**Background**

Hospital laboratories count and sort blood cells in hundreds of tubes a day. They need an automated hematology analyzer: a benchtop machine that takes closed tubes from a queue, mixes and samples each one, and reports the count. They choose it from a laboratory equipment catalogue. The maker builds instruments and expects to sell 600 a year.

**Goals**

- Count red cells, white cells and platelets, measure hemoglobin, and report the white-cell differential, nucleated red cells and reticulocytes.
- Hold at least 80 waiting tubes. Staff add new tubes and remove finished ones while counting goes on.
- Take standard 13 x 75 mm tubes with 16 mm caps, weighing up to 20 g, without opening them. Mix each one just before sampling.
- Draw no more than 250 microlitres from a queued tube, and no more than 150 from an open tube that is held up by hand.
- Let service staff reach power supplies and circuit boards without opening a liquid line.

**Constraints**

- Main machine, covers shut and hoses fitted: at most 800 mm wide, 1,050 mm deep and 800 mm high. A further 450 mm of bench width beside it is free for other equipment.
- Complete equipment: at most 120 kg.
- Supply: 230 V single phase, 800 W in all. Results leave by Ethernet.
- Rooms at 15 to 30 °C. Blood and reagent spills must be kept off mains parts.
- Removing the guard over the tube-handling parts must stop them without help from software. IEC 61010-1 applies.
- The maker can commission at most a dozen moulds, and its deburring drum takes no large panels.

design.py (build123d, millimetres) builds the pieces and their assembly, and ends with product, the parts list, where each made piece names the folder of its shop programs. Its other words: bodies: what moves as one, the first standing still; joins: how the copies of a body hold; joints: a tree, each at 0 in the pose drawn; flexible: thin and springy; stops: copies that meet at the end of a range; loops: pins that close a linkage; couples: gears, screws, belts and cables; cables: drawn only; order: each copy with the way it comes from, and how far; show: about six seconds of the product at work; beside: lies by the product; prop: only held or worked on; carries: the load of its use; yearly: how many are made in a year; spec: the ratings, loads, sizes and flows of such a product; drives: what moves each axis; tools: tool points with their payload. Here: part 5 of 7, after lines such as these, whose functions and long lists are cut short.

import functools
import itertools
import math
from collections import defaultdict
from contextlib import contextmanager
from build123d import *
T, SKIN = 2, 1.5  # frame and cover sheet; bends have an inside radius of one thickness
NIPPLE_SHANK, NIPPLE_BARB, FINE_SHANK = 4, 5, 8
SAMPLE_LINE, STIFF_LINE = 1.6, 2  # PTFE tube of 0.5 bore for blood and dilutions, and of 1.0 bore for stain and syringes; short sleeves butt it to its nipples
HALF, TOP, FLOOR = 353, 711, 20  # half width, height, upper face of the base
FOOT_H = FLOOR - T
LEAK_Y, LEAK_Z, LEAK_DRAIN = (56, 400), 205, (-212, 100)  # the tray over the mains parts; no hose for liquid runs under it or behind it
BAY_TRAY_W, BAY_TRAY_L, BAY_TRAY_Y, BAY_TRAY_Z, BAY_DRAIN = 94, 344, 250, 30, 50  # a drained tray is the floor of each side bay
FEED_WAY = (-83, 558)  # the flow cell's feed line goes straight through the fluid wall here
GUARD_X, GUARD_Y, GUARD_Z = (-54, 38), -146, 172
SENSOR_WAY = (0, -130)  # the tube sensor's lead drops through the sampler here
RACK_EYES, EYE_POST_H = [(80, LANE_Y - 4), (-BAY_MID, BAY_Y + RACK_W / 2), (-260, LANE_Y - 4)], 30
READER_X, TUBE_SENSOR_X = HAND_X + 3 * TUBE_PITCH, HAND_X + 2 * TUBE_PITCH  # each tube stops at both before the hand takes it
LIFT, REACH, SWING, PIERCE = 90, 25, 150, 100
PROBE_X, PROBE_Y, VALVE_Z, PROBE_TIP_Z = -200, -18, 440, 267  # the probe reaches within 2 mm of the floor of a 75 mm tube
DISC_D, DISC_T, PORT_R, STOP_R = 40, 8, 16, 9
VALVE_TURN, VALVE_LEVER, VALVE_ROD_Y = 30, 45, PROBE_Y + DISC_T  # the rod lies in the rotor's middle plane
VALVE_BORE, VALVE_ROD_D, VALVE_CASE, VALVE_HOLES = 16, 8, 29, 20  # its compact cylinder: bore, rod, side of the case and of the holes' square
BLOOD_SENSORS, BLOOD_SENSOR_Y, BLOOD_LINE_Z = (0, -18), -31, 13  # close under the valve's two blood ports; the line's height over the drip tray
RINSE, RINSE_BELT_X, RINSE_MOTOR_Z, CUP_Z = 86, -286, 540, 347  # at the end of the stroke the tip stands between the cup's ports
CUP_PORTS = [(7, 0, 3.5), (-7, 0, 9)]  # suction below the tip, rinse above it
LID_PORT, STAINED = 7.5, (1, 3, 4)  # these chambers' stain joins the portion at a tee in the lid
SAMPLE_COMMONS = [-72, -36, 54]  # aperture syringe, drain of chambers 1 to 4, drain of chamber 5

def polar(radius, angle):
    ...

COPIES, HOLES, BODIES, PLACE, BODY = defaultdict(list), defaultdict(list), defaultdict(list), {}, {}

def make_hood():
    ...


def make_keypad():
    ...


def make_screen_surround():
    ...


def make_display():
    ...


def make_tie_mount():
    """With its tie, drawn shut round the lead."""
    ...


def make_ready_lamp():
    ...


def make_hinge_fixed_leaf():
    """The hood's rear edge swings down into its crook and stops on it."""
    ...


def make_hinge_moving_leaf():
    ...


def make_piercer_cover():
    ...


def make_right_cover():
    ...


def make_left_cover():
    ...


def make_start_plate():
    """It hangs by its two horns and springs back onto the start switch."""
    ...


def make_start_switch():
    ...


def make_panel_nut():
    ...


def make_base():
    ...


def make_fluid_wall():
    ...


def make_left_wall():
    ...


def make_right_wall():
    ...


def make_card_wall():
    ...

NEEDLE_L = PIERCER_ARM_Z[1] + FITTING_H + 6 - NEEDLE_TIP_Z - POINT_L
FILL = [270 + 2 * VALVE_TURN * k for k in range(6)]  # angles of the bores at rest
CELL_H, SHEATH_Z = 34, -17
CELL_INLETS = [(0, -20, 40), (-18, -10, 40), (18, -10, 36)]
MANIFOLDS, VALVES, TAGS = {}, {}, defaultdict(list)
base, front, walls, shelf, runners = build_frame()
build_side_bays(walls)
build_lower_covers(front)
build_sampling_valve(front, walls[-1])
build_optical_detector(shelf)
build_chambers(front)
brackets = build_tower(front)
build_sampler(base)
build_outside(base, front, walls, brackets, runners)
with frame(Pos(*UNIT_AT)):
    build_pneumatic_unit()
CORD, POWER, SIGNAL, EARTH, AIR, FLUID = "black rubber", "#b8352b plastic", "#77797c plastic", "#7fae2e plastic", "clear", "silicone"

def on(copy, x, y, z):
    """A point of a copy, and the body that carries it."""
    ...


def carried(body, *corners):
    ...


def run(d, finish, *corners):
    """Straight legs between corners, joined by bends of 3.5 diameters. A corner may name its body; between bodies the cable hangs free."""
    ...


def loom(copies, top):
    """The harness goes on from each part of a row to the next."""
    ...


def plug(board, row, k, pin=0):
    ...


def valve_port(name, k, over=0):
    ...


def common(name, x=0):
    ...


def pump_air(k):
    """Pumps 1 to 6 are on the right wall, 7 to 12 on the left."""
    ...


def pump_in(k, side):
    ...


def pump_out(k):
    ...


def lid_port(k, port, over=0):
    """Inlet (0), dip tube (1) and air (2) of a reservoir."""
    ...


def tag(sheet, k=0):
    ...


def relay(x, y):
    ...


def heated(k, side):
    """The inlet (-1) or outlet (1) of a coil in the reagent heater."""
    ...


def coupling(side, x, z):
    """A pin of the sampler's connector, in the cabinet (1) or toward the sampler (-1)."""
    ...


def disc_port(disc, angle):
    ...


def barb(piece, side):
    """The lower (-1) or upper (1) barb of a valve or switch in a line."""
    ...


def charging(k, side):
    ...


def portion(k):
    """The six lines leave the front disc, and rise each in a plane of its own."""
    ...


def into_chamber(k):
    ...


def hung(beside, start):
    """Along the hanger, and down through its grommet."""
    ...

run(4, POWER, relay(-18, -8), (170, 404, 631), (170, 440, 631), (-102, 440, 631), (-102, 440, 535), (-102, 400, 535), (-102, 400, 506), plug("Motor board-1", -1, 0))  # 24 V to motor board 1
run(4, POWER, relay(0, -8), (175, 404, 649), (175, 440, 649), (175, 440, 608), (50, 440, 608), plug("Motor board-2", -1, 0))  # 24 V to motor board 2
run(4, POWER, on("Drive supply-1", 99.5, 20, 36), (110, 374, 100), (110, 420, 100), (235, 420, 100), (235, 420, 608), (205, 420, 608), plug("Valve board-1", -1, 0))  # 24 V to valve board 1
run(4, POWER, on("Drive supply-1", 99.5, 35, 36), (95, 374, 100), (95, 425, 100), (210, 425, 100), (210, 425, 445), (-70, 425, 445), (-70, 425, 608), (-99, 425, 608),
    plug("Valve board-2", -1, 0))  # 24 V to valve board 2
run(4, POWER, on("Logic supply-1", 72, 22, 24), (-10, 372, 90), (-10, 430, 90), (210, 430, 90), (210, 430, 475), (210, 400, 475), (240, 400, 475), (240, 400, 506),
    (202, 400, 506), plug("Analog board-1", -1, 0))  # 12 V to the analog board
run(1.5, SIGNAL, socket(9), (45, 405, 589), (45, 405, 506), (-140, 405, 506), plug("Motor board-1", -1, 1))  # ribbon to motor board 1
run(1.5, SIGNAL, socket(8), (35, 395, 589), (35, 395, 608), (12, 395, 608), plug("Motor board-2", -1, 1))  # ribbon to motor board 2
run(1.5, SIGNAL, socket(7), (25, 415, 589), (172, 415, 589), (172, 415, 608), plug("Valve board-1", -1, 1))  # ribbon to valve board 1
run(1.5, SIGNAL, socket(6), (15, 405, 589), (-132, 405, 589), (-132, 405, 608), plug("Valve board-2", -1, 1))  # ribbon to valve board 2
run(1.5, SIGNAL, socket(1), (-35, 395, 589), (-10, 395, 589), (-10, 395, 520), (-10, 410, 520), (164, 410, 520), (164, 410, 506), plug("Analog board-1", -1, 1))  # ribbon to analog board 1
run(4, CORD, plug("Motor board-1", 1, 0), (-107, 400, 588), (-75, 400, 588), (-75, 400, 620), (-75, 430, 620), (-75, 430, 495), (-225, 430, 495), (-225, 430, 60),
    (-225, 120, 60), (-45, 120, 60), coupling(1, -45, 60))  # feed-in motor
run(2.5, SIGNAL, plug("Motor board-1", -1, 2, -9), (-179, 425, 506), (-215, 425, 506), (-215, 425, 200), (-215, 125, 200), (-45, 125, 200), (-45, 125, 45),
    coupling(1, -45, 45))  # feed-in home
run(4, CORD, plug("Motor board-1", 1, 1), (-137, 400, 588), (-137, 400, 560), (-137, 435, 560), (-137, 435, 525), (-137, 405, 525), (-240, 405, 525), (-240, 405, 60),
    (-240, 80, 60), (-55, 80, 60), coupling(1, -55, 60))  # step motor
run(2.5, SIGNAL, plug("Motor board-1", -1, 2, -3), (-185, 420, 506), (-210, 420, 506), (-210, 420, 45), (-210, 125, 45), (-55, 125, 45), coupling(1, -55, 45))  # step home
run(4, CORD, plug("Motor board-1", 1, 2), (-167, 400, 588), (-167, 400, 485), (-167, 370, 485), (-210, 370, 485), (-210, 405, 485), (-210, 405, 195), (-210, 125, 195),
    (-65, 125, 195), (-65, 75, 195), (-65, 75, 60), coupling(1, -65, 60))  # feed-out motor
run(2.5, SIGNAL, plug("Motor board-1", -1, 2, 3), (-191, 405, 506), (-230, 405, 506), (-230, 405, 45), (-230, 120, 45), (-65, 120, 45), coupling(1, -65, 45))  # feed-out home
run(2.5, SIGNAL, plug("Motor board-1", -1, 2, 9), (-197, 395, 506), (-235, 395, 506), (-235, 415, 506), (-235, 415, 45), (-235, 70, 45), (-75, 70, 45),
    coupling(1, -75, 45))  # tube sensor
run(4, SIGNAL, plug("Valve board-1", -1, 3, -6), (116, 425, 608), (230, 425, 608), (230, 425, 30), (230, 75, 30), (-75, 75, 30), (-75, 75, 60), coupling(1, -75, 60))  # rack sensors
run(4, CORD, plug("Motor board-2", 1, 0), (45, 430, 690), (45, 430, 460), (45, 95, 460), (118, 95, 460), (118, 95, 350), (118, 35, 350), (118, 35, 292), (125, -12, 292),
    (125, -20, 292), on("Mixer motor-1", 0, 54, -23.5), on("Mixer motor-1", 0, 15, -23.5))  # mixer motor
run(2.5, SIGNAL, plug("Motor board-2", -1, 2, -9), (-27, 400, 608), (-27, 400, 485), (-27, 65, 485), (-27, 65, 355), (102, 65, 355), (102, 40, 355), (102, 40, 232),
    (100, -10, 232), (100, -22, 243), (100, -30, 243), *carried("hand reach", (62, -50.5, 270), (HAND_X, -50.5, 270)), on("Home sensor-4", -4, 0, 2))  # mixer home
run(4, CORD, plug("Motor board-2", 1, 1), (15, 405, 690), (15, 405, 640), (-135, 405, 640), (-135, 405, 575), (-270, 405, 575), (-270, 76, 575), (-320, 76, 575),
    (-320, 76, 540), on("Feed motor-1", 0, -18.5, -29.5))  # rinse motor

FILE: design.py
run(2.5, SIGNAL, plug("Motor board-2", -1, 2, -3), (-33, 400, 608), (-33, 400, 475), (-33, 375, 475), (-155, 375, 475), (-155, 40, 475), (-185, 40, 475),
    (-185, 40, 510), (-205, 40, 510), (-205, 40, 490), (-240, 40, 490), on("Home sensor-3", 12, 0, 3))  # rinse home
run(4, CORD, plug("Motor board-2", 1, 2), (-15, 415, 690), (-15, 415, 490), (-15, 375, 490), (-235, 375, 490), (-235, 375, 435), (-265, 375, 435), (-265, 375, 345),
    (-265, 160, 345), (-310, 160, 345), (-310, 160, 310), on("Syringe motor-1", 0, 18.5, -29.5))  # optical syringe motor
run(2.5, SIGNAL, plug("Motor board-2", -1, 2, 3), (-39, 400, 608), (-39, 400, 445), (-39, 360, 445), (-255, 360, 445), (-255, 360, 345), (-255, 130, 345),
    (-255, 130, 235), (-255, 152, 235), on("Home sensor-1", 12, 0, 3))  # optical syringe home
run(4, CORD, plug("Motor board-2", 1, 3), (-45, 410, 690), (-45, 410, 660), (-235, 410, 660), (-235, 410, 575), (-265, 410, 575), (-265, 410, 340), (-265, 235, 340),
    (-310, 235, 340), (-310, 235, 310), on("Syringe motor-2", 0, 18.5, -29.5))  # aperture syringe motor
run(2.5, SIGNAL, plug("Motor board-2", -1, 2, 9), (-45, 425, 608), (-45, 425, 570), (-45, 405, 570), (-255, 405, 570), (-255, 405, 220), (-255, 228, 220),
    on("Home sensor-2", 12, 0, 3))  # aperture syringe home

# The sampler's own harness, from its plug
run(4, CORD, coupling(-1, -45, 41), (-45, -24, 41), (229, -24, 41), (229, -408, 27), on("Feed motor-2", 0, -18.5, -29.5))  # to the feed-in motor
run(4, CORD, coupling(-1, -51, 41), (-51, -72, 30), (-98, -72, 27), on("Feed motor-3", 0, -18.5, -29.5))  # to the step motor
run(4, CORD, coupling(-1, -57, 41), (-57, -85, 36), (-57, -126, 27), on("Feed motor-4", 0, -18.5, -29.5))  # to the feed-out motor

run(2.5, SIGNAL, coupling(-1, -52, 49), (-52, -125, 46), (-5, -125, 46), (-5, -125, 70), (12, -125, 70), (30, -125, 60), (150, -125, 60), on("Home sensor-5", 12, 0, 3))  # to the feed-in home
run(2.5, SIGNAL, coupling(-1, -56, 48), (-56, -122, 42), (1, -124, 42), (1, -124, 65), (1, -75, 65), (25, -75, 65), (40, -75, 60), on("Home sensor-6", 12, 0, 3))  # to the step home
run(2.5, SIGNAL, coupling(-1, -61, 47), (-61, -130, 46), (-6, -130, 46), (-6, -130, 90), (-150, -130, 90), (-150, -130, 60), on("Home sensor-7", 12, 0, 3))  # to the feed-out home
run(2.5, SIGNAL, coupling(-1, -64, 42), (-64, -130, 36), (*SENSOR_WAY, 36), (*SENSOR_WAY, GUARD_Z))  # to the tube sensor
run(2.5, SIGNAL, coupling(-1, -68, 47), (-68, -134, 41), (5, -134, 41), (5, -134, 72), (95, -134, 72), (95, -104, 72), (95, -104, 91), on("Rack sensor-1", 5, 0, 3))  # to the lane's rack sensor
run(2.5, SIGNAL, coupling(-1, -72, 47), (-72, -137, 45), (-2, -137, 45), (-2, -137, 68), (-2, -160, 68), (-2, -185, 61), (-140, RACK_EYES[1][1], 61),
    (-140, RACK_EYES[1][1], 91), on("Rack sensor-2", 5, 0, 3))  # to the left bay's rack sensor
run(2.5, SIGNAL, coupling(-1, -76, 52), (-76, -5, 52), (-76, -5, 30), (-145, -5, 30), (-145, -30, 30), (-145, -30, 91), (-245, -30, 91), (-245, -104, 91),
    on("Rack sensor-3", 5, 0, 3))  # to the rack sensor at the lane's end
run(2.8, SIGNAL, coupling(-1, -75, 62), (-75, 18, 62), (-84, 18, 130), on("Outlet sensor-1", 0, 17, 12))  # to the outlet sensor
run(2.8, SIGNAL, coupling(-1, -46, 62), (-46, 18, 62), (-46, 18, 108), (READER_X, 18, 108), (READER_X, 18, 130), on("Barcode reader-1", 0, 17, 12))  # to the barcode reader

# Valves, stirrers, heaters, fans and switches
run(5, CORD, plug("Valve board-1", 1, 0, -7), (202, 410, 690), (202, 410, 655), (160, 410, 655), (160, 410, 705), (220, 410, 705), (220, 95, 705), (220, 95, 660),
    (255, 95, 660), (255, 130, 660), (309, 130, 660), on(VALVES["waste"][0], -4, 0, 33))  # waste manifold
loom(VALVES["waste"], 35)
run(5, CORD, plug("Valve board-1", 1, 1), (166, 425, 690), (235, 425, 690), (235, 385, 690), (235, 385, 565), (270, 385, 565), (270, 385, 600), (309, 385, 600),
    on(VALVES["sheath"][-1], 4, 0, 33))  # sheath manifold
loom(VALVES["sheath"], 35)
run(5, CORD, plug("Valve board-1", 1, 2, -4), (141, 405, 690), (141, 405, 575), (309, 405, 575), (309, 405, 540), on(VALVES["right air"][-1], 4, 0, 33))  # right air manifold
loom(VALVES["right air"], 35)
run(5, CORD, plug("Valve board-2", 1, 0), (-109, 405, 690), (-109, 405, 645), (-235, 405, 645), (-235, 405, 580), (-309, 405, 580), (-309, 405, 660),
    on(VALVES["cylinder"][0], -4, 0, 33))  # cylinder manifold
loom(VALVES["cylinder"], 35)
run(5, CORD, plug("Valve board-2", 1, 1), (-138, 420, 690), (-240, 420, 690), (-240, 420, 560), (-240, 385, 560), (-309, 385, 560), (-309, 385, 600),
    on(VALVES["left air"][0], -4, 0, 33))  # left air manifold
loom(VALVES["left air"], 35)
run(5, CORD, plug("Valve board-2", 1, 2, -3), (-164, 405, 690), (-230, 405, 690), (-230, 405, 655), (-195, 405, 655), (-195, 405, 705), (-195, 70, 705), (-195, 70, 670),
    (-195, 35, 670), (-230, 35, 670), (-230, 35, 530), (-230, -14, 530), on(VALVES["sample"][0], -4, 0, 33))  # sample manifold
loom(VALVES["sample"], 35)
run(4, CORD, plug("Valve board-1", 1, 0, 1), (194, 415, 690), (194, 415, 450), (194, 370, 450), (270, 370, 450), (270, 370, 370), on("Waste pump-1", 13.5, -20, 0))  # waste pump
run(2.8, CORD, plug("Valve board-1", 1, 0, 8), (187, 400, 690), (187, 400, 585), (265, 400, 585), (265, 420, 585), (265, 420, 200), (265, 385, 200), (300, 385, 200),
    (300, 385, 180), on("Vent valve-1", 0, -36, 0))  # vent valve
run(4, CORD, plug("Valve board-1", 1, 2, 6), (131, 410, 690), (131, 410, 570), (270, 410, 570), (270, 410, 499), on("Sheath pump-1", 13.5, -20, 0))  # sheath pump
run(2.8, CORD, plug("Valve board-2", 1, 2, 8), (-175, 395, 690), (-175, 395, 670), (-130, 395, 670), (-130, 395, 705), (-130, 55, 705), (-130, 55, 455), (-155, 55, 455),
    (-155, 26, 455), *[on("Selector valve-1", *at) for at in ((45, 44, 17), (18, 44, 17), (0, 44, 8.5), (0, 30, 8.5))])  # selector valve
run(4, CORD, plug("Valve board-1", 1, 3, -2.5), (110, 400, 690), (110, 400, 660), (35, 400, 660), (35, 400, 705), (35, 65, 705), (35, 65, 675), (35, 35, 675),
    (35, 35, 644), (-160, 35, 644), (-160, 0, 644), (-190, 0, 644), on("Stirrer motor-1", 0, -6, 16))  # stirrers 1 to 3
loom([f"Stirrer motor-{k}" for k in range(1, 4)], 20)
run(4, CORD, plug("Valve board-2", 1, 3, -2.5), (-194, 400, 690), (-194, 400, 660), (-80, 400, 660), (-80, 400, 705), (-80, 60, 705), (-80, 60, 565), (-80, 0, 565),
    (-30, 0, 565), (-30, 0, 644), on("Stirrer motor-5", 0, -6, 16))  # stirrers 4 and 5
loom([f"Stirrer motor-{k}" for k in range(4, 6)], 20)
run(2.8, SIGNAL, plug("Valve board-1", -1, 3, 6), (104, 395, 608), (80, 395, 608), (80, 395, 705), (80, 55, 705), (5, 55, 705), (5, 55, 665), (5, 30, 665),
    (-150, 30, 665), (-150, 5, 665), (-150, 5, 644), on("Stirrer motor-2", 0, -6, 16))  # speed pulses 1 to 3
run(4, CORD, plug("Valve board-1", 1, 3, 2.5), (106, 435, 690), (-110, 435, 690), (-110, 435, 525), (-110, 464, 525), on("Fan-1", 0, -60, 12))  # fan 1
run(2.8, POWER, plug("Valve board-1", -1, 4), (193, 395, 608), (193, 395, 490), (193, 55, 490), (193, 55, 570), (5, 55, 570), (5, -10, 570), (5, -10, 595),
    (-128, -10, 595), on("Heater-1", 0, 1.5, 36))  # heater 1
run(2.8, SIGNAL, plug("Valve board-2", -1, 3, 6), (-200, 395, 608), (-220, 395, 608), (-220, 395, 705), (-220, 55, 705), (-220, 55, 685), (-185, 55, 685),
    (-185, 5, 685), (-70, 5, 685), (-70, 5, 644), on("Stirrer motor-4", 0, -6, 16))  # speed pulses 4 and 5
run(4, CORD, plug("Valve board-2", 1, 3, 2.5), (-198, 400, 690), (-230, 400, 690), (-230, 400, 615), (-95, 400, 615), (-95, 435, 615), (110, 435, 615), (110, 435, 525),
    (110, 464, 525), on("Fan-2", 0, -60, 12))  # fan 2
run(2.8, POWER, plug("Valve board-2", -1, 4), (-111, 395, 608), (-111, 395, 680), (-88, 395, 680), (-88, 395, 705), (-88, 55, 705), (-88, 55, 565), (-88, -10, 565),
    (-88, -10, 595), on("Heater-2", 0, 1.5, 36))  # heater 2
run(2.8, SIGNAL, plug("Valve board-1", -1, 2, -8), (146, 395, 608), (146, 395, 630), (210, 395, 630), (210, 395, 555), (294, 395, 555), (294, 145, 555), (294, 145, 304),
    on("Float switch-1", -2, 0, 11))  # upper float switches
loom([f"Float switch-{k}" for k in range(1, 4)], 12)
run(2.8, SIGNAL, plug("Valve board-1", -1, 2, -3), (141, 395, 608), (141, 395, 455), (141, 360, 455), (265, 360, 455), (265, 115, 455), (265, 115, 164), (294, 115, 164),
    on("Float switch-4", -2, 0, 11))  # lower float switches
loom([f"Float switch-{k}" for k in range(4, 7)], 12)
run(4, CORD, plug("Valve board-1", -1, 2, 8), (130, 400, 608), (130, 400, 640), (20, 400, 640), (20, 400, 465), (20, 60, 465), (20, 60, 226), (-197, 60, 226),
    on("Start switch-1", 0, 0, -9))  # start switch
run(4, CORD, plug("Valve board-1", -1, 2, 2), (136, 400, 608), (136, 400, 580), (310, 400, 580), (310, 170, 580), (310, 170, 485), on("Pressure switch-1", 0, -22, 0))  # pressure switch
run(4, CORD, plug("Valve board-2", -1, 2, 6), (-172, 400, 608), (-172, 400, 570), (-265, 400, 570), (-265, 100, 570), (-295, 100, 570), (-295, 100, 600),
    on("Vacuum switch-1", 0, -22, 0))  # vacuum switch
run(4, CORD, relay(0, 8), (180, 420, 649), (180, 420, 465), (180, 70, 465), (105, 70, 465), (105, 70, 365), (105, 0, 365), (105, 0, 395), on("Cover switch-1", 5, 8, -4))  # cover switch
run(2.5, CORD, relay(9, 8), (200, 420, 658), (200, 420, 705), (206, 400, 705), (206, 58, 705), (206, 58, 683), (206, 32, 683), (240, 32, 683), (240, 32, 450),
    (240, 6, 450), on("Cover switch-2", 0, 32, -4))  # hood switch
run(2.8, SIGNAL, plug("Valve board-1", -1, 3), (110, 420, 608), (110, 420, 695), (200, 420, 695), (200, 420, 667), relay(18, 8))  # the relay's second contact
run(4, CORD, plug("Valve board-2", -1, 2, -6), (-160, 410, 608), (-160, 410, 485), (-160, 60, 485), (40, 60, 485), (40, 30, 485), (40, 30, 545), (40, -3, 545),
    on("Lift cylinder-1", 0, 15.1, -45 - LIFT), on("Lift cylinder-1", 0, 15.1, -22))  # lift reed switches
run(4, CORD, plug("Valve board-2", -1, 2), (-166, 410, 608), (-166, 410, 480), (-166, 180, 480), (30, 180, 480), (30, 27, 480), (30, 27, 510),
    on("Piercer cylinder-1", 0, 15.1, -45 - PIERCE), on("Piercer cylinder-1", 0, 15.1, -22))  # piercer reed switches
run(4, CORD, plug("Valve board-2", -1, 3, -6), (-188, 410, 608), (-230, 410, 608), (-230, 410, 455), (-175, 410, 455), (-175, 115, 455), (125, 115, 455),
    (125, 115, 350), (125, 32, 350), (125, 32, 243), (125, 3, 243), (110, 3, 243), on("Compact cylinder-1", 20, 0, 21), on("Compact cylinder-1", 12.5, 0, 21))  # reach reed switches
run(4, CORD, plug("Valve board-2", -1, 3), (-194, 400, 608), (-235, 400, 608), (-235, 370, 608), (-235, 370, 480), (-235, 100, 480), (-155, 100, 480), (-155, 30, 480),
    (-155, 30, 515), (-185, 30, 515), (-185, 30, 485), (-142, 30, 485), on("Valve cylinder-1", VALVE_CASE / 2, 0, 21))  # valve reed switches

# Detectors
run(2, CORD, plug("Analog board-1", 1, 0), (201, 415, 588), (201, 415, 480), (201, 215, 480), (-95, 215, 480), (-95, 215, 515), (-135, 215, 515), (-135, 150, 515),
    on("Photodiode-1", 0, -5, -10))  # forward scatter
run(2, CORD, plug("Analog board-1", 1, 1), (187, 395, 588), (187, 395, 480), (187, 315, 480), (100, 315, 480), (100, 315, 510), (100, 225, 510),
    on("Photomultiplier-2", 0, 14, 12))  # side scatter
run(2, CORD, plug("Analog board-1", 1, 2), (173, 395, 588), (173, 395, 480), (173, 320, 480), (105, 320, 480), (105, 320, 510), on("Photomultiplier-1", 14, 0, 14))  # fluorescence
run(1.5, CORD, plug("Analog board-1", 1, 3, -1), (160, 395, 588), (160, 395, 490), (160, 55, 490), (160, 55, 565), (115, 55, 565), (115, 8, 565), (115, 8, 485),
    (102, 8, 485), on("Electrode-1", 0, 0, 22), on("Electrode-1", 0, 0, 15))  # electrode 1
run(1.5, CORD, plug("Analog board-1", 1, 3, 1), (158, 395, 588), (158, 395, 490), (158, 55, 490), (115, 55, 490), (115, 55, 560), (115, 8, 560), (102, 8, 560),
    on("Electrode-2", 0, 0, 22), on("Electrode-2", 0, 0, 15))  # electrode 2
run(1.5, CORD, plug("Analog board-1", 1, 4, -1), (146, 395, 588), (146, 395, 475), (146, 50, 475), (50, 50, 475), (50, 35, 475), (50, 35, 435), (187, 35, 435),
    (187, 35, 450), (187, 8, 450), on("Electrode-3", 0, 0, 22), on("Electrode-3", 0, 0, 15))  # electrode 3
run(1.5, CORD, plug("Analog board-1", 1, 4, 1), (144, 405, 588), (144, 405, 705), (200, 405, 705), (200, 55, 705), (200, 55, 665), (200, 40, 665), (200, 40, 575),
    (200, 8, 575), (187, 8, 575), on("Electrode-4", 0, 0, 22), on("Electrode-4", 0, 0, 15))  # electrode 4
run(4, CORD, plug("Analog board-1", 1, 5), (131, 400, 588), (131, 400, 460), (131, 325, 460), (100, 325, 460), (100, 325, 520), (100, 225, 520), (110, 200, 520),
    (110, 190, 520), (115, 170, 520), on("Laser-1", 8, 0, 16))  # laser
run(2.8, CORD, plug("Analog board-1", 1, 6, -2), (119, 405, 588), (119, 405, 475), (25, 405, 475), (25, 35, 475), (25, 35, 612), on("Hemoglobin lamp-1", 0, 0, 14))  # hemoglobin lamp
run(2.8, CORD, plug("Analog board-1", 1, 6, 2), (115, 400, 588), (115, 400, 485), (70, 400, 485), (70, 60, 485), (70, 60, 580), (95, 60, 580), (95, 35, 580),
    (95, 35, 612), on("Hemoglobin receiver-1", 0, 0, 14))  # hemoglobin receiver
run(2.8, SIGNAL, plug("Analog board-1", 1, 7, -2), (105, 395, 588), (105, 395, 485), (85, 395, 485), (85, 55, 485), (85, 55, 550), (-80, 55, 550), (-80, -10, 550),
    (-132, -10, 550), (-132, -10, 595), on("Heater-1", 0, -1.5, 36))  # thermistor 1
run(2.8, SIGNAL, plug("Analog board-1", 1, 7, 2), (101, 395, 588), (101, 395, 520), (35, 395, 520), (35, 395, 475), (35, 40, 475), (35, 40, 575), (-92, 40, 575),
    (-92, -10, 575), (-92, -10, 595), on("Heater-2", 0, -1.5, 36))  # thermistor 2
run(2, SIGNAL, plug("Analog board-1", -1, 2), (122, 420, 506), (122, 420, 465), (-164, 420, 465), (-164, 20, 465), (-164, 20, 417),
    *[on("Blood sensor-1", x, 0, z) for x, z in ((36, 19.5), (20, 19.5), (20, 5), (12, 5))])  # blood sensors
run(2, SIGNAL, *[on(f"Blood sensor-{k}", 8, y, 5) for k, y in ((1, -4), (1, -13), (2, -13), (2, -4))])  # on to the second one

# Air
run(4, AIR, on("Bulkhead fitting-1", 0, 0, -18), (300, 390, 70), (255, 390, 70), (255, 418, 70), (255, 418, 445), (255, 350, 445), (-262, 350, 445), (-262, 310, 445),
    on("Dump valve-1", 0, -12, -16))  # air supply
run(4, AIR, on("Dump valve-1", 0, -12, 16), (-262, 310, 545), (-345, 240, 545), (-345, 240, 653), common("cylinder"))  # on to the cylinder manifold
run(4, AIR, common("left air"), (-295, 240, 593), (-295, 240, 565), (-265, 240, 565), (-265, 85, 565), (-265, 85, 445), (255, 85, 445), (255, 240, 445), (295, 240, 445),
    (295, 240, 533), common("right air"))  # gallery of the air manifolds
run(2.5, AIR, valve_port("cylinder", 0), (-262, 321, 685), (-262, 350, 685), (-262, 350, 645), (-262, 90, 645), (-230, 90, 645), (-230, 65, 645), (75, 65, 645),
    (75, 65, 385), (100, 65, 385), (100, 65, 365), (100, 10, 365), (65, 10, 365), *[on("Lift cylinder-1", x, 0, z) for x, z in ((27, 6), (27, -6), (18, -6))])  # lift up
run(2.5, AIR, valve_port("cylinder", 1), (-262, 303, 690), (-262, 415, 690), (-262, 415, 170), (-285, 415, 170), (-285, 390, 170), (-267, 390, 170),
    on("Air regulator-1", -15, -17, 0))  # to regulator 1
run(2.5, AIR, on("Air regulator-1", 15, -17, 0), (-267, 270, 170), (-290, 270, 170), (-290, 270, 425), (-290, 95, 425), (-150, 95, 425), (-150, 95, 460),
    (-150, -15, 460), (68, -15, 460), (68, -15, 528), *[on("Lift cylinder-1", x, 0, -46 - LIFT) for x in (28, 18)])  # lift down, at 1.6 bar
run(2.5, AIR, valve_port("cylinder", 2), (-262, 285, 690), (-280, 285, 690), (-280, 285, 670), (-280, 105, 670), (-140, 105, 670), (-140, 55, 670), (-140, 55, 470),
    (-140, 15, 470), (-140, 15, 445), (-160, 15, 445), (-160, 15, 355), on("Piercer cylinder-1", 18, 0, -6))  # piercer up
run(2.5, AIR, valve_port("cylinder", 3), (-262, 267, 700), (-262, 80, 700), (-262, 80, 665), (-195, 80, 665), (-195, 12, 665), (-215, 12, 665), (-215, 12, 511),
    on("Piercer cylinder-1", 18, 0, -46 - PIERCE))  # piercer down
run(2.5, AIR, valve_port("cylinder", 4), (-262, 249, 695), (-280, 249, 695), (-280, 50, 695), (-225, 50, 695), (-225, 50, 385), (130, 50, 385), (130, 70, 385),
    (130, 70, 355), (130, 20, 355), (130, 20, 275), (116, 17, 275), (110, 17, 275), *[on("Compact cylinder-1", x, y, 7) for x, y in ((20, 32), (0, 32), (0, 19.5))])  # reach out
run(2.5, AIR, valve_port("cylinder", 6), (-260, 215, 685), (-260, 200, 685), (-255, 185, 685), (-255, 85, 685), (-255, 85, 450), (-160, 85, 450), (-160, 15, 450),
    (-128, -10, 450), on("Valve cylinder-1", 0, VALVE_CASE / 2 + 7, 7))  # sampling valve forth
run(2.5, AIR, valve_port("cylinder", 5), (-262, 231, 690), (-300, 231, 690), (-300, 231, 670), (-300, 100, 670), (-235, 100, 670), (-235, 60, 670), (-235, 60, 470),
    (110, 60, 470), (110, 60, 360), (130, 60, 360), (130, -10, 360), (130, -10, 275), (116, -11, 275), (110, -11, 275),
    *[on("Compact cylinder-1", x, y, 35) for x, y in ((20, 32), (0, 32), (0, 19.5))])  # reach in
run(2.5, AIR, valve_port("cylinder", 7), (-262, 195, 695), (-262, 90, 695), (-262, 90, 675), (-215, 90, 675), (-215, 15, 675), (-215, 15, 485), (-175, 15, 485),
    (-175, 15, 450), (-175, -10, 450), (-156, -10, 450), on("Valve cylinder-1", 0, VALVE_CASE / 2 + 7, 35))  # sampling valve back
run(2.5, AIR, valve_port("cylinder", 8), (-262, 177, 690), (-295, 177, 690), (-295, 177, 670), (-295, 420, 670), (-295, 420, 240), (-267, 420, 240),
    on("Air regulator-2", -15, -17, 0))  # to regulator 2
run(2.5, AIR, on("Air regulator-2", 15, -17, 0), (-267, 315, 240), (-310, 315, 240), (-310, 315, 625), (-310, 213, 625), (-262, 213, 625), valve_port("left air", 6))  # 0.7 bar to the gallery
run(2.5, AIR, valve_port("cylinder", 9), (-262, 159, 685), (-285, 159, 685), (-285, 395, 685), (-285, 395, 310), (-267, 395, 310), on("Air regulator-3", -15, -17, 0))  # to regulator 3
run(2.5, AIR, on("Air regulator-3", 15, -17, 0), (-267, 330, 310), (-285, 330, 310), (-285, 330, 425), (-285, 365, 425), (-225, 365, 425), (-225, 365, 470),
    (240, 365, 470), (240, 365, 440), (240, 345, 440), (260, 345, 440), (260, 345, 468), (260, 190, 468), (260, 190, 450), (260, 170, 450), barb("Pressure switch", -1))  # 0.3 bar to the pressure switch
run(2.5, AIR, barb("Pressure switch", 1), (260, 170, 520), (260, 150, 520), (320, 150, 520), (320, 150, 312), (320, 175, 312), lid_port(1, 2, 14), lid_port(1, 2))  # on to the sheath reservoir
run(4, AIR, on("Bulkhead fitting-2", 0, 0, -18), (300, 355, 105), (300, 355, 75), (300, 385, 75), (300, 385, 120), on("Hose tee-1", 0, -20, 0))  # vacuum
run(2.5, AIR, on("Hose tee-1", 0, -10, -8), (260, 385, 95), (260, 100, 95), (260, 100, 455), (-260, 100, 455), barb("Vacuum switch", -1))  # vacuum to its switch
run(2.5, AIR, barb("Vacuum switch", 1), (-260, 100, 635), (-260, 175, 635), (-280, 175, 635), (-280, 195, 635), (-262, 195, 635), valve_port("left air", 7))  # on to the gallery
run(2.5, AIR, on("Hose tee-1", 0, -10, 8), barb("Vent valve", -1))  # vacuum to the vent valve
run(2.5, AIR, barb("Vent valve", 1), (260, 385, 215), (294, 385, 215), (294, 355, 215), (294, 355, 197), (294, 335, 197), lid_port(6, 2))  # on to reservoir 6
run(2.5, AIR, valve_port("right air", 0), (262, 159, 565), (262, 115, 565), (262, 115, 450), (262, 90, 450), (262, 90, 430), (235, 90, 430), (235, 145, 430),
    (235, 145, 377), (235, 164, 377), pump_air(1))  # pump 1
run(2.5, AIR, valve_port("right air", 1), (262, 177, 570), (262, 105, 570), (262, 105, 450), (235, 105, 450), (235, 164, 450), (235, 164, 413), pump_air(2))  # pump 2
run(2.5, AIR, valve_port("right air", 2), (265, 195, 565), (265, 95, 565), (265, 95, 435), (230, 95, 435), (230, 95, 380), (230, 200, 380), pump_air(3))  # pump 3
run(2.5, AIR, valve_port("right air", 3), (262, 213, 575), (262, 95, 575), (262, 95, 450), (230, 95, 450), (230, 200, 450), (230, 200, 413), pump_air(4))  # pump 4
run(2.5, AIR, valve_port("right air", 4), (262, 231, 580), (262, 390, 580), (235, 390, 580), (235, 390, 377), (235, 236, 377), pump_air(5))  # pump 5
run(2.5, AIR, valve_port("right air", 5), (262, 249, 570), (262, 380, 570), (235, 380, 570), (235, 380, 413), (235, 236, 413), pump_air(6))  # pump 6
run(2.5, AIR, valve_port("left air", 0), (-260, 320, 625), (-260, 365, 625), (-260, 365, 450), (-230, 365, 450), (-230, 235, 450), (-230, 235, 380), pump_air(7))  # pump 7
run(2.5, AIR, valve_port("left air", 1), (-262, 303, 630), (-262, 380, 630), (-262, 380, 575), (-235, 380, 575), (-235, 380, 413), (-235, 236, 413), pump_air(8))  # pump 8
run(2.5, AIR, valve_port("left air", 2), (-262, 285, 635), (-262, 385, 635), (-262, 385, 580), (-235, 385, 580), (-235, 385, 410), (-235, 200, 410), (-235, 200, 377),
    pump_air(9))  # pump 9
run(2.5, AIR, valve_port("left air", 3), (-262, 267, 625), (-295, 267, 625), (-295, 345, 625), (-295, 345, 440), (-235, 345, 440), (-235, 200, 440), (-235, 200, 413),
    pump_air(10))  # pump 10
run(2.5, AIR, valve_port("left air", 4), (-262, 249, 630), (-280, 249, 630), (-280, 249, 611), (-280, 105, 611), (-280, 105, 450), (-235, 105, 450), (-235, 164, 450),
    (-235, 164, 377), pump_air(11))  # pump 11
run(2.5, AIR, valve_port("left air", 5), (-262, 231, 640), (-262, 80, 640), (-262, 80, 445), (-235, 80, 445), (-235, 80, 413), (-235, 164, 413), pump_air(12))  # pump 12
run(2.5, AIR, valve_port("right air", 6), (262, 267, 565), (320, 267, 565), (320, 230, 565), (320, 230, 312), (320, 255, 312), lid_port(2, 2, 14), lid_port(2, 2))  # reservoir 2
run(2.5, AIR, valve_port("right air", 7), (262, 285, 565), (320, 285, 565), (320, 285, 350), (320, 335, 350), (294, 335, 350), lid_port(3, 2))  # reservoir 3
run(2.5, AIR, valve_port("right air", 8), (262, 303, 565), (280, 303, 565), (280, 365, 565), (260, 365, 565), (260, 365, 172), (260, 175, 172), lid_port(4, 2, 14),
    lid_port(4, 2))  # reservoir 4
run(2.5, AIR, valve_port("left air", 8), (-262, 177, 625), (-280, 177, 625), (-280, 85, 625), (-280, 85, 430), (265, 85, 430), (265, 85, 172), (315, 85, 172),
    (315, 255, 172), lid_port(5, 2, 14), lid_port(5, 2))  # reservoir 5

# Reagents
run(4, FLUID, on("Bulkhead fitting-3", 0, 0, -18), (300, 370, 142), (260, 370, 142), (260, 370, 370), (305, 370, 370), (305, 370, 499), on("Sheath pump-1", 21, -55, 0))  # sheath to its pump
run(4, FLUID, on("Sheath pump-1", -21, -55, 0), (305, 160, 499), (275, 160, 499), (275, 160, 445), (309, 160, 445), on("Check valve-1", 0, 0, 20))  # on to its reservoir
run(4, FLUID, on("Bulkhead fitting-4", 0, 0, -18), (300, 390, 178), (300, 390, 210), (265, 390, 210), (265, 390, 320), (265, 270, 320), (309, 270, 320), (309, 240, 320),
    lid_port(2, 0))  # lyse to its reservoir
run(4, FLUID, on("Bulkhead fitting-5", 0, 0, -18), (300, 410, 215), (310, 385, 215), (310, 365, 215), (310, 365, 315), (310, 320, 315), lid_port(3, 0))  # diluent to its reservoir
run(4, FLUID, on("Bulkhead fitting-6", 0, 0, -18), (300, 350, 250), (300, 350, 195), (300, 240, 195), (310, 215, 195), (310, 160, 195), lid_port(4, 0))  # stain to its reservoir
run(4, FLUID, on("Bulkhead fitting-7", 0, 0, -18), (300, 350, 285), (300, 350, 255), (310, 350, 230), (310, 350, 195), (310, 240, 195), lid_port(5, 0))  # hemoglobin reagent to its reservoir
run(4, FLUID, lid_port(1, 1), (279, 160, 365), (279, 210, 365), (315, 210, 365), (315, 240, 365), (315, 240, 593), common("sheath"))  # sheath to its manifold
run(4, FLUID, lid_port(2, 1), (280, 240, 350), (280, 350, 350), (280, 350, 430), (-280, 350, 430), (-280, 350, 380),
    pump_in(7, -1))  # lyse to pump 7
run(4, FLUID, lid_port(3, 1), (280, 320, 345), (280, 355, 345), (280, 355, 435), (-282, 355, 435), (-282, 239, 435), (-282, 217, 413), pump_in(10, -1))  # diluent to pump 10
run(4, FLUID, on("Bulkhead fitting-12", 0, 0, -18), (-320, 275, 330), (-282, 242, 352), (-282, 217, 377), pump_in(9, -1))  # basophil lyse to pump 9
run(4, FLUID, on("Bulkhead fitting-13", 0, 0, -18), (-320, 385, 366), (-326, 345, 345), (-326, 130, 345), (-282, 130, 345), (-282, 130, 377), pump_in(11, 1))  # lyse for nucleated red cells to pump 11
run(4, FLUID, on("Bulkhead fitting-14", 0, 0, -18), (-320, 300, 402), (-282, 275, 413), pump_in(8, -1))  # reticulocyte diluent to pump 8
run(4, FLUID, on("Bulkhead fitting-9", 0, 0, -18), (300, 395, 358), (328, 365, 340), (328, 275, 340), (282, 242, 352), (282, 217, 377), pump_in(3, 1))  # stain for nucleated red cells to pump 3
run(4, FLUID, on("Bulkhead fitting-10", 0, 0, -18), (300, 400, 394), (300, 370, 404), (300, 295, 404), (282, 270, 377), pump_in(5, 1))  # reticulocyte stain to pump 5
run(4, FLUID, lid_port(4, 1), (280, 160, 195), (280, 115, 195), (280, 115, 380), pump_in(1, -1))  # stain to pump 1
run(4, FLUID, lid_port(5, 1), (279, 240, 195), (279, 160, 195), (310, 160, 195), (310, 115, 195), (310, 115, 413), (282, 115, 413), pump_in(2, -1))  # hemoglobin reagent to pump 2
run(4, FLUID, pump_in(12, 1), (-280, 110, 410), (-280, 110, 440), (280, 110, 440), (280, 270, 440), (280, 270, 410), pump_in(6, 1))  # diluent on to pump 6
for k in (4, 10):
    run(4, FLUID, pump_in(k, 1), pump_in(k + 2, -1))  # on to the next pump of the row
run(STIFF_LINE, FLUID, pump_out(1), (305, 164, 377), (305, 90, 377), (305, 90, 425), (10, 90, 425), (10, 65, 425), (10, 65, 560), (10, 40, 560), (-215, 40, 560),
    (-215, 40, 630), (-198, 40, 630), on("Tee nipple-1", 0, 6, 1.5))  # stain to chamber 1
run(STIFF_LINE, FLUID, pump_out(3), (315, 200, 377), (315, 200, 650), (315, 90, 650), (245, 90, 650), (245, 65, 650), (30, 65, 650), (30, 65, 670), (30, 40, 670),
    (-118, 40, 670), (-118, 40, 630), on("Tee nipple-2", 0, 6, 1.5))  # stain to chamber 3
run(STIFF_LINE, FLUID, pump_out(5), (315, 236, 377), (315, 236, 615), (255, 236, 615), (255, 85, 615), (255, 85, 660), (25, 85, 660), (25, 40, 660), (-78, 40, 660),
    (-78, 40, 630), on("Tee nipple-3", 0, 6, 1.5))  # stain to chamber 4
run(2.5, FLUID, pump_out(4), (315, 200, 413), (315, 105, 413), (315, 105, 435), (25, 105, 435), (25, 105, 465), (25, 5, 465), (25, 5, 643), (-22, 5, 643),
    *[on("Chamber lid-5", LID_PORT, 0, z) for z in (18.5, 4)])  # second dose to chamber 5
run(2.5, FLUID, pump_out(2), (315, 164, 413), (315, 164, 440), (315, 105, 440), (175, 105, 440), (175, 105, 580), (20, 105, 580), (20, 35, 580), (20, 35, 636),
    on("Hemoglobin cell-1", *CELL_INLETS[1]))  # reagent to the hemoglobin cell
run(2.5, FLUID, pump_out(6), (310, 236, 413), (310, 236, 450), (310, 85, 450), (235, 85, 450), (235, 65, 450), (235, 65, 580), (105, 65, 580), (105, 35, 580),
    (105, 35, 632), on("Hemoglobin cell-1", *CELL_INLETS[2]))  # blank to the hemoglobin cell
for k, (pump, x, y, z) in enumerate([(7, -312, 236, 377), (8, -304, 236, 413), (9, -308, 200, 377), (11, -324, 164, 377)]):
    run(2.5, FLUID, pump_out(pump), (x, y, z), (x, *heated(k, -1)[1:3]), heated(k, -1))  # to the reagent heater
run(2.5, FLUID, heated(0, 1), (-318, 220, 515), (-318, 90, 515), (-318, 90, 450), (-155, 90, 450), (-155, 35, 450), (-155, 35, 425), (-195, 35, 425),
    disc_port("Rear", FILL[0] + VALVE_TURN))  # pump 7 to the sampling valve
run(2.5, FLUID, heated(2, 1), (-305, 180, 515), (-305, 180, 495), (-285, 180, 495), (-285, 145, 495), (-285, 145, 440), (-285, 95, 440), (-165, 95, 440),
    (-165, 95, 460), (-165, 35, 460), (-184, 35, 460), (-184, 35, 440), disc_port("Rear", FILL[1] + VALVE_TURN))  # pump 9 to the sampling valve
run(2.5, FLUID, heated(3, 1), (-305, 160, 515), (-305, 100, 515), (-305, 100, 435), (-160, 100, 435), (-160, 100, 454), (-160, 30, 454), (-192, 30, 454),
    disc_port("Rear", FILL[2] + VALVE_TURN))  # pump 11 to the sampling valve
run(2.5, FLUID, heated(1, 1), (-310, 200, 515), (-310, 95, 515), (-310, 95, 455), (-195, 95, 455), (-195, 95, 480), (-160, 95, 480), (-160, 20, 480), (-208, 20, 480),
    (-208, 20, 454), disc_port("Rear", FILL[3] + VALVE_TURN))  # pump 8 to the sampling valve
run(2.5, FLUID, pump_out(10), (-315, 200, 413), (-315, 200, 445), (-315, 105, 445), (-170, 105, 445), (-170, 105, 465), (-170, 25, 465), (-216, 25, 465),
    (-216, 25, 440), disc_port("Rear", FILL[4] + VALVE_TURN))  # pump 10 to the sampling valve
run(2.5, FLUID, pump_out(12), (-315, 165, 410), (-315, 105, 410), (-315, 105, 430), (-160, 105, 430), (-160, 105, 460), (-160, 30, 460), (-225, 30, 460),
    (-225, 30, 425), (-205, 30, 425), disc_port("Rear", FILL[5] + VALVE_TURN))  # pump 12 to the sampling valve
run(2.5, FLUID, valve_port("sheath", 0), (262, 159, 635), (262, 80, 635), (262, 80, 655), (190, 80, 655), (190, 80, 675), (190, 32, 675), (145, 32, 675), (145, 32, 435),
    (127, 32, 435), *[on("Aperture chamber-1", x, 0, SHEATH_Z) for x in (24.8, 16)])  # sheath to aperture chamber 1
run(2.5, FLUID, valve_port("sheath", 1), (262, 177, 625), (280, 177, 625), (280, 100, 625), (280, 100, 650), (95, 100, 650), (95, 100, 550), (95, 32, 550),
    (77, 32, 550), *[on("Aperture chamber-2", x, 0, SHEATH_Z) for x in (24.8, 16)])  # sheath to aperture chamber 2
run(2.5, FLUID, valve_port("sheath", 2), (262, 195, 645), (262, 85, 645), (262, 85, 670), (212, 85, 670), (212, 35, 670), (212, 35, 491), (212, 10, 491), (212, 10, 470),
    (212, 32, 470), *[on("Aperture chamber-3", x, 0, SHEATH_Z) for x in (24.8, 16)])  # sheath to aperture chamber 3
run(2.5, FLUID, valve_port("sheath", 3), (262, 213, 645), (280, 213, 645), (280, 105, 645), (280, 105, 670), (195, 105, 670), (195, 32, 670), (162, 32, 670),
    *[on("Aperture chamber-4", x, 0, SHEATH_Z) for x in (24.8, 16)])  # sheath to aperture chamber 4
run(2.5, FLUID, valve_port("sheath", 4), (262, 231, 625), (280, 231, 625), (280, 231, 645), (255, 231, 645), (255, 95, 645), (230, 95, 645), (230, 95, 600),
    (230, 149, 600), (1, 149, 600), (1, 149, 568), (21, 129, 550), (21, 129, 506), on("Flow cell-1", *polar(14, -45), 9))  # sheath to the flow cell
run(STIFF_LINE, FLUID, valve_port("sheath", 5), (262, 249, 635), (290, 249, 635), (290, 135, 635), (290, 135, 425), (255, 135, 425), (255, 100, 425), (-265, 100, 425),
    (-265, 100, 142), (-306, 100, 142), on("Syringe barrel-1", 12, 0, -8))  # flush of syringe 1
run(STIFF_LINE, FLUID, valve_port("sheath", 6), (262, 267, 625), (280, 267, 625), (280, 267, 610), (280, 110, 610), (280, 110, 435), (-255, 110, 435), (-255, 110, 142),
    (-255, 210, 142), (-306, 210, 142), on("Syringe barrel-2", 12, 0, -8))  # flush of syringe 2
run(2.5, FLUID, valve_port("sheath", 7), (262, 285, 645), (285, 285, 645), (285, 100, 645), (285, 100, 665), (10, 100, 665), (10, 25, 665), (-142, 25, 665),
    (-142, 5, 665), (-142, 5, 643), *[on("Chamber lid-2", LID_PORT, 0, z) for z in (18.5, 4)])  # rinse of chamber 2
run(2.5, FLUID, valve_port("sheath", 8), (262, 303, 625), (285, 303, 625), (285, 80, 625), (255, 80, 625), (255, 80, 435), (110, 80, 435), (110, 80, 345),
    (110, 35, 345), (-68, 35, 345), (-68, 35, 208), (-68, -100, 208), on("Wash cup-2", *CUP_PORTS[1]))  # rinse of the needle
run(2.5, FLUID, valve_port("sheath", 9), (262, 321, 640), (285, 321, 640), (285, 80, 640), (285, 80, 660), (200, 80, 660), (200, 80, 695), (-205, 80, 695),
    (-205, 25, 695), (-266, 25, 695), *hung(-1.5, 25), (-265, -85, 457), (-265, -62, 457),
    *carried("rinse", (-242, -14, 500), (-242, 0, 500), (-242, 0, CUP_Z + 9), (-222, 0, CUP_Z + 9), (-222, PROBE_Y, CUP_Z + 9)), on("Wash cup-1", *CUP_PORTS[1]))  # rinse of the probe

# Sample
run(SAMPLE_LINE, FLUID, *[on("Selector valve-1", x, 0, z) for x, z in ((12, 8), (19, 8), (19, 24))], (-160, 5, 422), (-90, 5, 422), (-90, 5, 311),
    (-88, -37, 311), (-88, -45, 311), *[on("Needle-1", x, 0, NEEDLE_L + z) for x, z in ((-20, 12), (0, 12), (0, 0))])  # needle to the selector
run(SAMPLE_LINE, FLUID, on("Selector valve-1", 0, -8, BLOOD_LINE_Z), on("Blood sensor-1", 0, -10, BLOOD_LINE_Z), (PROBE_X, BLOOD_SENSOR_Y - 10, VALVE_Z - PORT_R),
    disc_port("Front", FILL[0]))  # selector to the sampling valve
run(SAMPLE_LINE, FLUID, disc_port("Front", FILL[-1]), (-214, BLOOD_SENSOR_Y - 10, 432), *[on("Blood sensor-2", 0, y, BLOOD_LINE_Z) for y in (-10, 45)], (-226, 14, 440),
    (-220, 25, 555), (-191, 33, 555), valve_port("sample", 0))  # aspiration
run(SAMPLE_LINE, FLUID, *portion(0), (-178, -33, 426), *into_chamber(0))  # portion to chamber 1
run(SAMPLE_LINE, FLUID, *portion(1), *into_chamber(1))  # portion to chamber 2
run(SAMPLE_LINE, FLUID, *portion(2), *into_chamber(2))  # portion to chamber 3
run(SAMPLE_LINE, FLUID, *portion(3), *into_chamber(3))  # portion to chamber 4
run(SAMPLE_LINE, FLUID, *portion(4), (-216, -45, 465), *into_chamber(4))  # portion to chamber 5
run(SAMPLE_LINE, FLUID, *portion(5), (-176, -48, 423), (60, -30, 636), on("Hemoglobin cell-1", *CELL_INLETS[0]))  # portion to the hemoglobin cell
run(SAMPLE_LINE, FLUID, *[on("Reaction chamber-1", 0, 0, z) for z in (-46, -58)], valve_port("sample", 2, 12), valve_port("sample", 2))  # chamber 1
run(SAMPLE_LINE, FLUID, *[on("Reaction chamber-2", 0, 0, z) for z in (-46, -58)], valve_port("sample", 3, 12), valve_port("sample", 3))  # chamber 2
run(SAMPLE_LINE, FLUID, *[on("Reaction chamber-3", 0, 0, z) for z in (-46, -58)], valve_port("sample", 4, 12), valve_port("sample", 4))  # chamber 3
run(SAMPLE_LINE, FLUID, *[on("Reaction chamber-4", 0, 0, z) for z in (-46, -58)], valve_port("sample", 5, 12), valve_port("sample", 5))  # chamber 4
run(SAMPLE_LINE, FLUID, *[on("Reaction chamber-5", 0, 0, z) for z in (-46, -58)], valve_port("sample", 7, 12), valve_port("sample", 7))  # chamber 5
run(SAMPLE_LINE, FLUID, valve_port("sample", 6), valve_port("sample", 6, 12), (FEED_WAY[0], 60, 553), (-40, 90, 479), (0, 125, 478), charging(1, -1))  # to the flow cell
run(SAMPLE_LINE, FLUID, valve_port("sample", 8), valve_port("sample", 8, 12), (-2, 33, 553), (10, 32, 440), (62, 32, 429), (86, 32, 429), (86, 32, 458), charging(2, 1))  # to aperture 1
run(SAMPLE_LINE, FLUID, charging(2, -1), (118, 32, 458), (118, 32, 429), (171, 32, 429), (171, 32, 458), charging(3, 1))  # on to aperture 2
run(STIFF_LINE, FLUID, charging(3, -1), (204, 32, 458), (204, 32, 425), (204, 0, 425), (204, 0, 555), (-173, 0, 555), (-173, 33, 555), valve_port("sample", 1))  # the apertures' holding line
run(STIFF_LINE, FLUID, on("Syringe barrel-1", 0, 0, -60), (-306, 160, 75), (-260, 160, 75), (-260, 125, 75), (-260, 125, 445), (-260, 110, 445), (-205, 110, 445),
    (-205, 110, 478), (-205, 175, 478), (0, 175, 478), charging(1, 1))  # optical syringe, and its holding line
run(STIFF_LINE, FLUID, on("Syringe barrel-2", 0, 0, -60), (-306, 235, 75), (-255, 235, 75), (-255, 90, 75), (-255, 90, 445), (-155, 90, 445), (-155, 90, 465),
    (-155, 7, 465), (-155, 7, 505), (-182, 7, 505), (-182, 7, 523), common("sample", SAMPLE_COMMONS[0]))  # aperture syringe

# Waste
run(2.5, FLUID, on("Nozzle-2", 0, 0, 0), (100, 30, 580), (100, 95, 580), (100, 95, 650), (260, 95, 650), (260, 95, 685), (260, 160, 685), valve_port("waste", 0))  # aperture 1
run(2.5, FLUID, on("Nozzle-4", 0, 0, 0), (187, 32, 665), (205, 32, 665), (205, 80, 665), (262, 80, 665), (262, 80, 690), (262, 177, 690), valve_port("waste", 1))  # aperture 2
run(2.5, FLUID, on("Flow cell-1", 0, 0, 40), (-1, 151, 570), (-1, 151, 615), (240, 151, 615), (240, 151, 675), (240, 100, 675), (280, 100, 675), (280, 100, 695),
    (262, 100, 695), (262, 195, 695), valve_port("waste", 2))  # flow cell
run(2.5, FLUID, on("Hemoglobin cell-1", 0, -10, 0), (60, 35, 580), (90, 35, 580), (90, 35, 560), (90, 90, 560), (90, 90, 675), (280, 90, 675), (280, 90, 695),
    (280, 213, 695), (262, 213, 695), valve_port("waste", 3))  # hemoglobin cell
run(2.5, FLUID, on("Wash cup-2", *CUP_PORTS[0]), (-18, -100, 202.5), (-18, -100, 395), (25, -100, 395), (25, 5, 395), (25, 5, 460), (25, 30, 460), (50, 30, 460),
    (50, 30, 480), (50, 90, 480), (240, 90, 480), (240, 90, 671), (285, 90, 671), (285, 231, 671), (285, 231, 695), (262, 231, 695), valve_port("waste", 4))  # needle wash
run(2.5, FLUID, valve_port("waste", 5), (262, 249, 695), (285, 249, 695), (285, 50, 695), (240, 50, 695), (240, 70, 695), (205, 70, 695), (205, 10, 695),
    (-262, 10, 695), *hung(1.5, 10), (-255, -85, 457), (-255, -62, 457),
    *carried("rinse", (-236, -14, 500), (-236, 0, 500), (-236, 0, 372), (-178, 0, 372), (-178, PROBE_Y, CUP_Z + 3.5)), on("Wash cup-1", *CUP_PORTS[0]))  # probe wash
run(2.5, FLUID, common("sample", SAMPLE_COMMONS[1]), (-146, 7, 523), (-146, 7, 460), (-146, 90, 460), (230, 90, 460), (230, 90, 440), (262, 90, 440), (262, 70, 440),
    (262, 70, 700), (262, 267, 700), valve_port("waste", 6))  # drain of chambers 1 to 4
run(2.5, FLUID, common("sample", SAMPLE_COMMONS[2]), (-56, -15, 523), (-56, -15, 655), (25, -15, 655), (25, 110, 655), (280, 110, 655), (280, 110, 685), (280, 285, 685),
    (262, 285, 685), valve_port("waste", 7))  # drain of chamber 5
run(4, FLUID, common("waste"), (345, 240, 650), (345, 350, 650), (345, 350, 190), (310, 350, 190), (310, 320, 190), lid_port(6, 0))  # waste manifold to reservoir 6
run(4, FLUID, lid_port(6, 1), (280, 320, 190), (280, 280, 190), (340, 280, 190), (340, 280, 370), (305, 280, 370),
    on("Waste pump-1", -21, -55, 0))  # reservoir 6 to the waste pump
run(4, FLUID, on("Waste pump-1", 21, -55, 0), (305, 360, 370), (305, 360, 320), (305, 380, 320), (300, 400, 320), on("Bulkhead fitting-8", 0, 0, -18))  # drain
run(2.5, FLUID, on("Syringe relief valve-1", 0, 0, 15), (-306, 200, 120), (-326, 200, 120), (-326, 285, 120), (-260, 305, 125), (-260, 335, 125), on("Hose tee-2", 0, -10, 8))  # relief of syringe 1
run(2.5, FLUID, on("Syringe relief valve-2", 0, 0, 15), (-306, 275, 120), (-306, 275, 85), (-260, 335, 85), on("Hose tee-2", 0, -10, -8))  # relief of syringe 2
run(4, FLUID, on("Hose tee-2", 0, -20, 0), (-320, 335, 105), (-320, 390, 100), on("Bulkhead fitting-11", 0, 0, -18))  # overflow
run(4, FLUID, (*LEAK_DRAIN, LEAK_Z + SKIN - NIPPLE_SHANK), (*LEAK_DRAIN, FLOOR - T))  # the leak tray's drain
run(4, FLUID, *[on("Bay tray-1", BAY_DRAIN, 0, z) for z in (SKIN - NIPPLE_SHANK, FOOT_H - BAY_TRAY_Z)])  # the left bay tray's drain
run(4, FLUID, *[on("Bay tray-2", BAY_DRAIN, 0, z) for z in (SKIN - NIPPLE_SHANK, FOOT_H - BAY_TRAY_Z)])  # the right bay tray's drain

# Pneumatic unit
run(5.5, CORD, on("Mains inlet-2", -10, 0, -30), (610, 185, 100), (525, 185, 100), (525, -40, 100), (575, -40, 99), (637, -98, 99), on("Unit switch-1", 0, -2, -14))  # inlet to switch
run(4, CORD, on("Unit switch-1", 0, 3, -14), (637, -102, 105), (577, -65, 105), (577, -65, 149), on("Compressor-1", 0, -105, 84))  # switch to compressor
run(4, CORD, on("Compressor-1", 0, 105, 84), (575, 250, 150), (490, 250, 150), (490, 250, 245), on("Unit fan-1", -60, 0, 12))  # compressor to fan
run(2.8, EARTH, on("Mains inlet-2", 10, 0, -30), (630, 210, 100), (630, 210, 80), (630, 230, 80), (582, 232, 80), tag("Unit base"))  # protective earth
run(2.8, EARTH, tag("Unit base", 5), (612, -73, 66), (610, -120, 66), tag("Unit front panel"))  # bond to the unit front panel
run(2.8, EARTH, tag("Unit base", 4), (552, -73, 66), (520, -94, 66), tag("Gauge panel"))  # bond to the gauge panel
run(2.8, EARTH, tag("Unit base", 3), (582, -73, 68), (493, -45, 68), (493, 170, 68), tag("Unit side panel"))  # bond to the unit side panel
run(2.8, EARTH, tag("Unit base", 2), (612, 232, 64), (598, 214, 72), (598, 214, 315), (580, 170, 315), tag("Unit cover"))  # bond to the unit cover
run(2.8, EARTH, tag("Unit base", 1), (552, 232, 66), (570, 249, 66), tag("Unit rear panel"))  # bond to the unit rear panel

run(2.8, EARTH, tag("Unit base", 6), (656, 105, 90), (636, 84, 90), tag("Compressor"))  # bond to the compressor, across its buffers
run(2.8, EARTH, tag("Unit base", 7), (642, 232, 64), (660, 240, 80), (660, 248, 245), on("Unit fan-1", 60, 0, 12))  # bond to the unit fan
run(4, AIR, on("Compressor-1", 36, 75, 160), (665, 145, 225), (665, 195, 225), (665, 195, 65), on("Water separator-1", 55, 0, 16))  # compressor to cooler
run(4, AIR, on("Water separator-1", -55, 0, 16), (485, 195, 65), (485, 195, 235), (485, -40, 235), (515, -40, 235), on("Main regulator-1", 0, 0, -45))  # cooler to regulator
run(2.8, FLUID, on("Water separator-1", 0, -15, 10), (575, -10, 60), (515, -10, 60), (515, -10, 80), on("Drain cap-1", 0, 0, -12))  # condensate
run(2.8, AIR, on("Main regulator-1", 0, 15, -30), (515, -80, 295), on("Gauge case-1", 0, 0, -14))  # pressure gauge
run(4, AIR, on("Water separator-1", -30, -15, 8), (548, -52, 55), (548, -52, 113), (516, -72, 113), on("Relief valve-1", 0, 0, -12))  # relief valve
run(4, AIR, on("Main regulator-1", 15, 0, -30), (550, -75, 235), (550, -75, 100), (510, -75, 100), on("Bulkhead fitting-15", 0, 0, -18))  # regulator to outlet
run(2.8, AIR, on("Compressor-1", -36, -75, 160), (515, 0, 225), (515, 0, 170), on("Gauge case-2", 0, 0, -14))  # vacuum gauge
run(5.5, CORD, on("Compressor-1", 36, -75, 160), (633, -3, 225), (633, -48, 225), (633, -48, 67), on("Vacuum regulator-1", -7, 24, 17))  # vacuum head to its regulator
run(5.5, CORD, on("Vacuum regulator-1", 7, 24, 17), (647, -45, 67), (647, -45, 155), (647, 5, 155), (647, 5, 195),
    *[on("Vacuum trap-1", *at) for at in ((10, 30, 30), (24, 0, 30), (24, 0, 4))])  # on to the trap
run(6, CORD, on("Vacuum trap-1", 24, 20, -14), on("Vacuum trap-1", 24, 55, -14), (699, 30, 4), (699, 500, 4), (345, 500, 4), (345, 500, 106), (300, 500, 106),
    on("Bulkhead fitting-2", 0, 0, 14))  # trap to the cabinet
run(6, AIR, on("Bulkhead fitting-15", 0, 0, 14), (510, 320, 100), (510, 320, 4), (510, 480, 4), (300, 480, 4), (300, 480, 70), on("Bulkhead fitting-1", 0, 0, 14))  # air to the cabinet


if __name__ == "__main__":
    assembly = Compound(children=[
        *[place * piece for piece in [make_hood()] for place in COPIES["Hood"]],  # Hood
        *[place * piece for piece in [make_keypad()] for place in COPIES["Keypad"]],  # Keypad
        *[place * piece for piece in [make_screen_surround()] for place in COPIES["Screen surround"]],  # Screen surround
        *[place * piece for piece in [make_display()] for place in COPIES["Display"]],  # Display
        *[place * piece for piece in [make_ready_lamp()] for place in COPIES["Ready lamp"]],  # Ready lamp
        *[place * piece for piece in [make_tie_mount()] for place in COPIES["Tie mount"]],  # Tie mount
        *[place * piece for piece in [make_hinge_fixed_leaf()] for place in COPIES["Hinge fixed leaf"]],  # Hinge fixed leaf
        *[place * piece for piece in [make_hinge_moving_leaf()] for place in COPIES["Hinge moving leaf"]],  # Hinge moving leaf
        *[place * piece for piece in [make_piercer_cover()] for place in COPIES["Piercer cover"]],  # Piercer cover
        *[place * piece for piece in [make_right_cover()] for place in COPIES["Right cover"]],  # Right cover
        *[place * piece for piece in [make_left_cover()] for place in COPIES["Left cover"]],  # Left cover
        *[place * piece for piece in [make_start_plate()] for place in COPIES["Start plate"]],  # Start plate
        *[place * piece for piece in [make_start_switch()] for place in COPIES["Start switch"]],  # Start switch
        *[place * piece for piece in [make_panel_nut()] for place in COPIES["Panel nut"]],  # Panel nut
        *[place * piece for piece in [make_base()] for place in COPIES["Base"]],  # Base
        *[place * piece for piece in [make_fluid_wall()] for place in COPIES["Fluid wall"]],  # Fluid wall
        *[place * piece for piece in [make_left_wall()] for place in COPIES["Left wall"]],  # Left wall
        *[place * piece for piece in [make_right_wall()] for place in COPIES["Right wall"]],  # Right wall
        *[place * piece for piece in [make_card_wall()] for place in COPIES["Card wall"]],  # Card wall
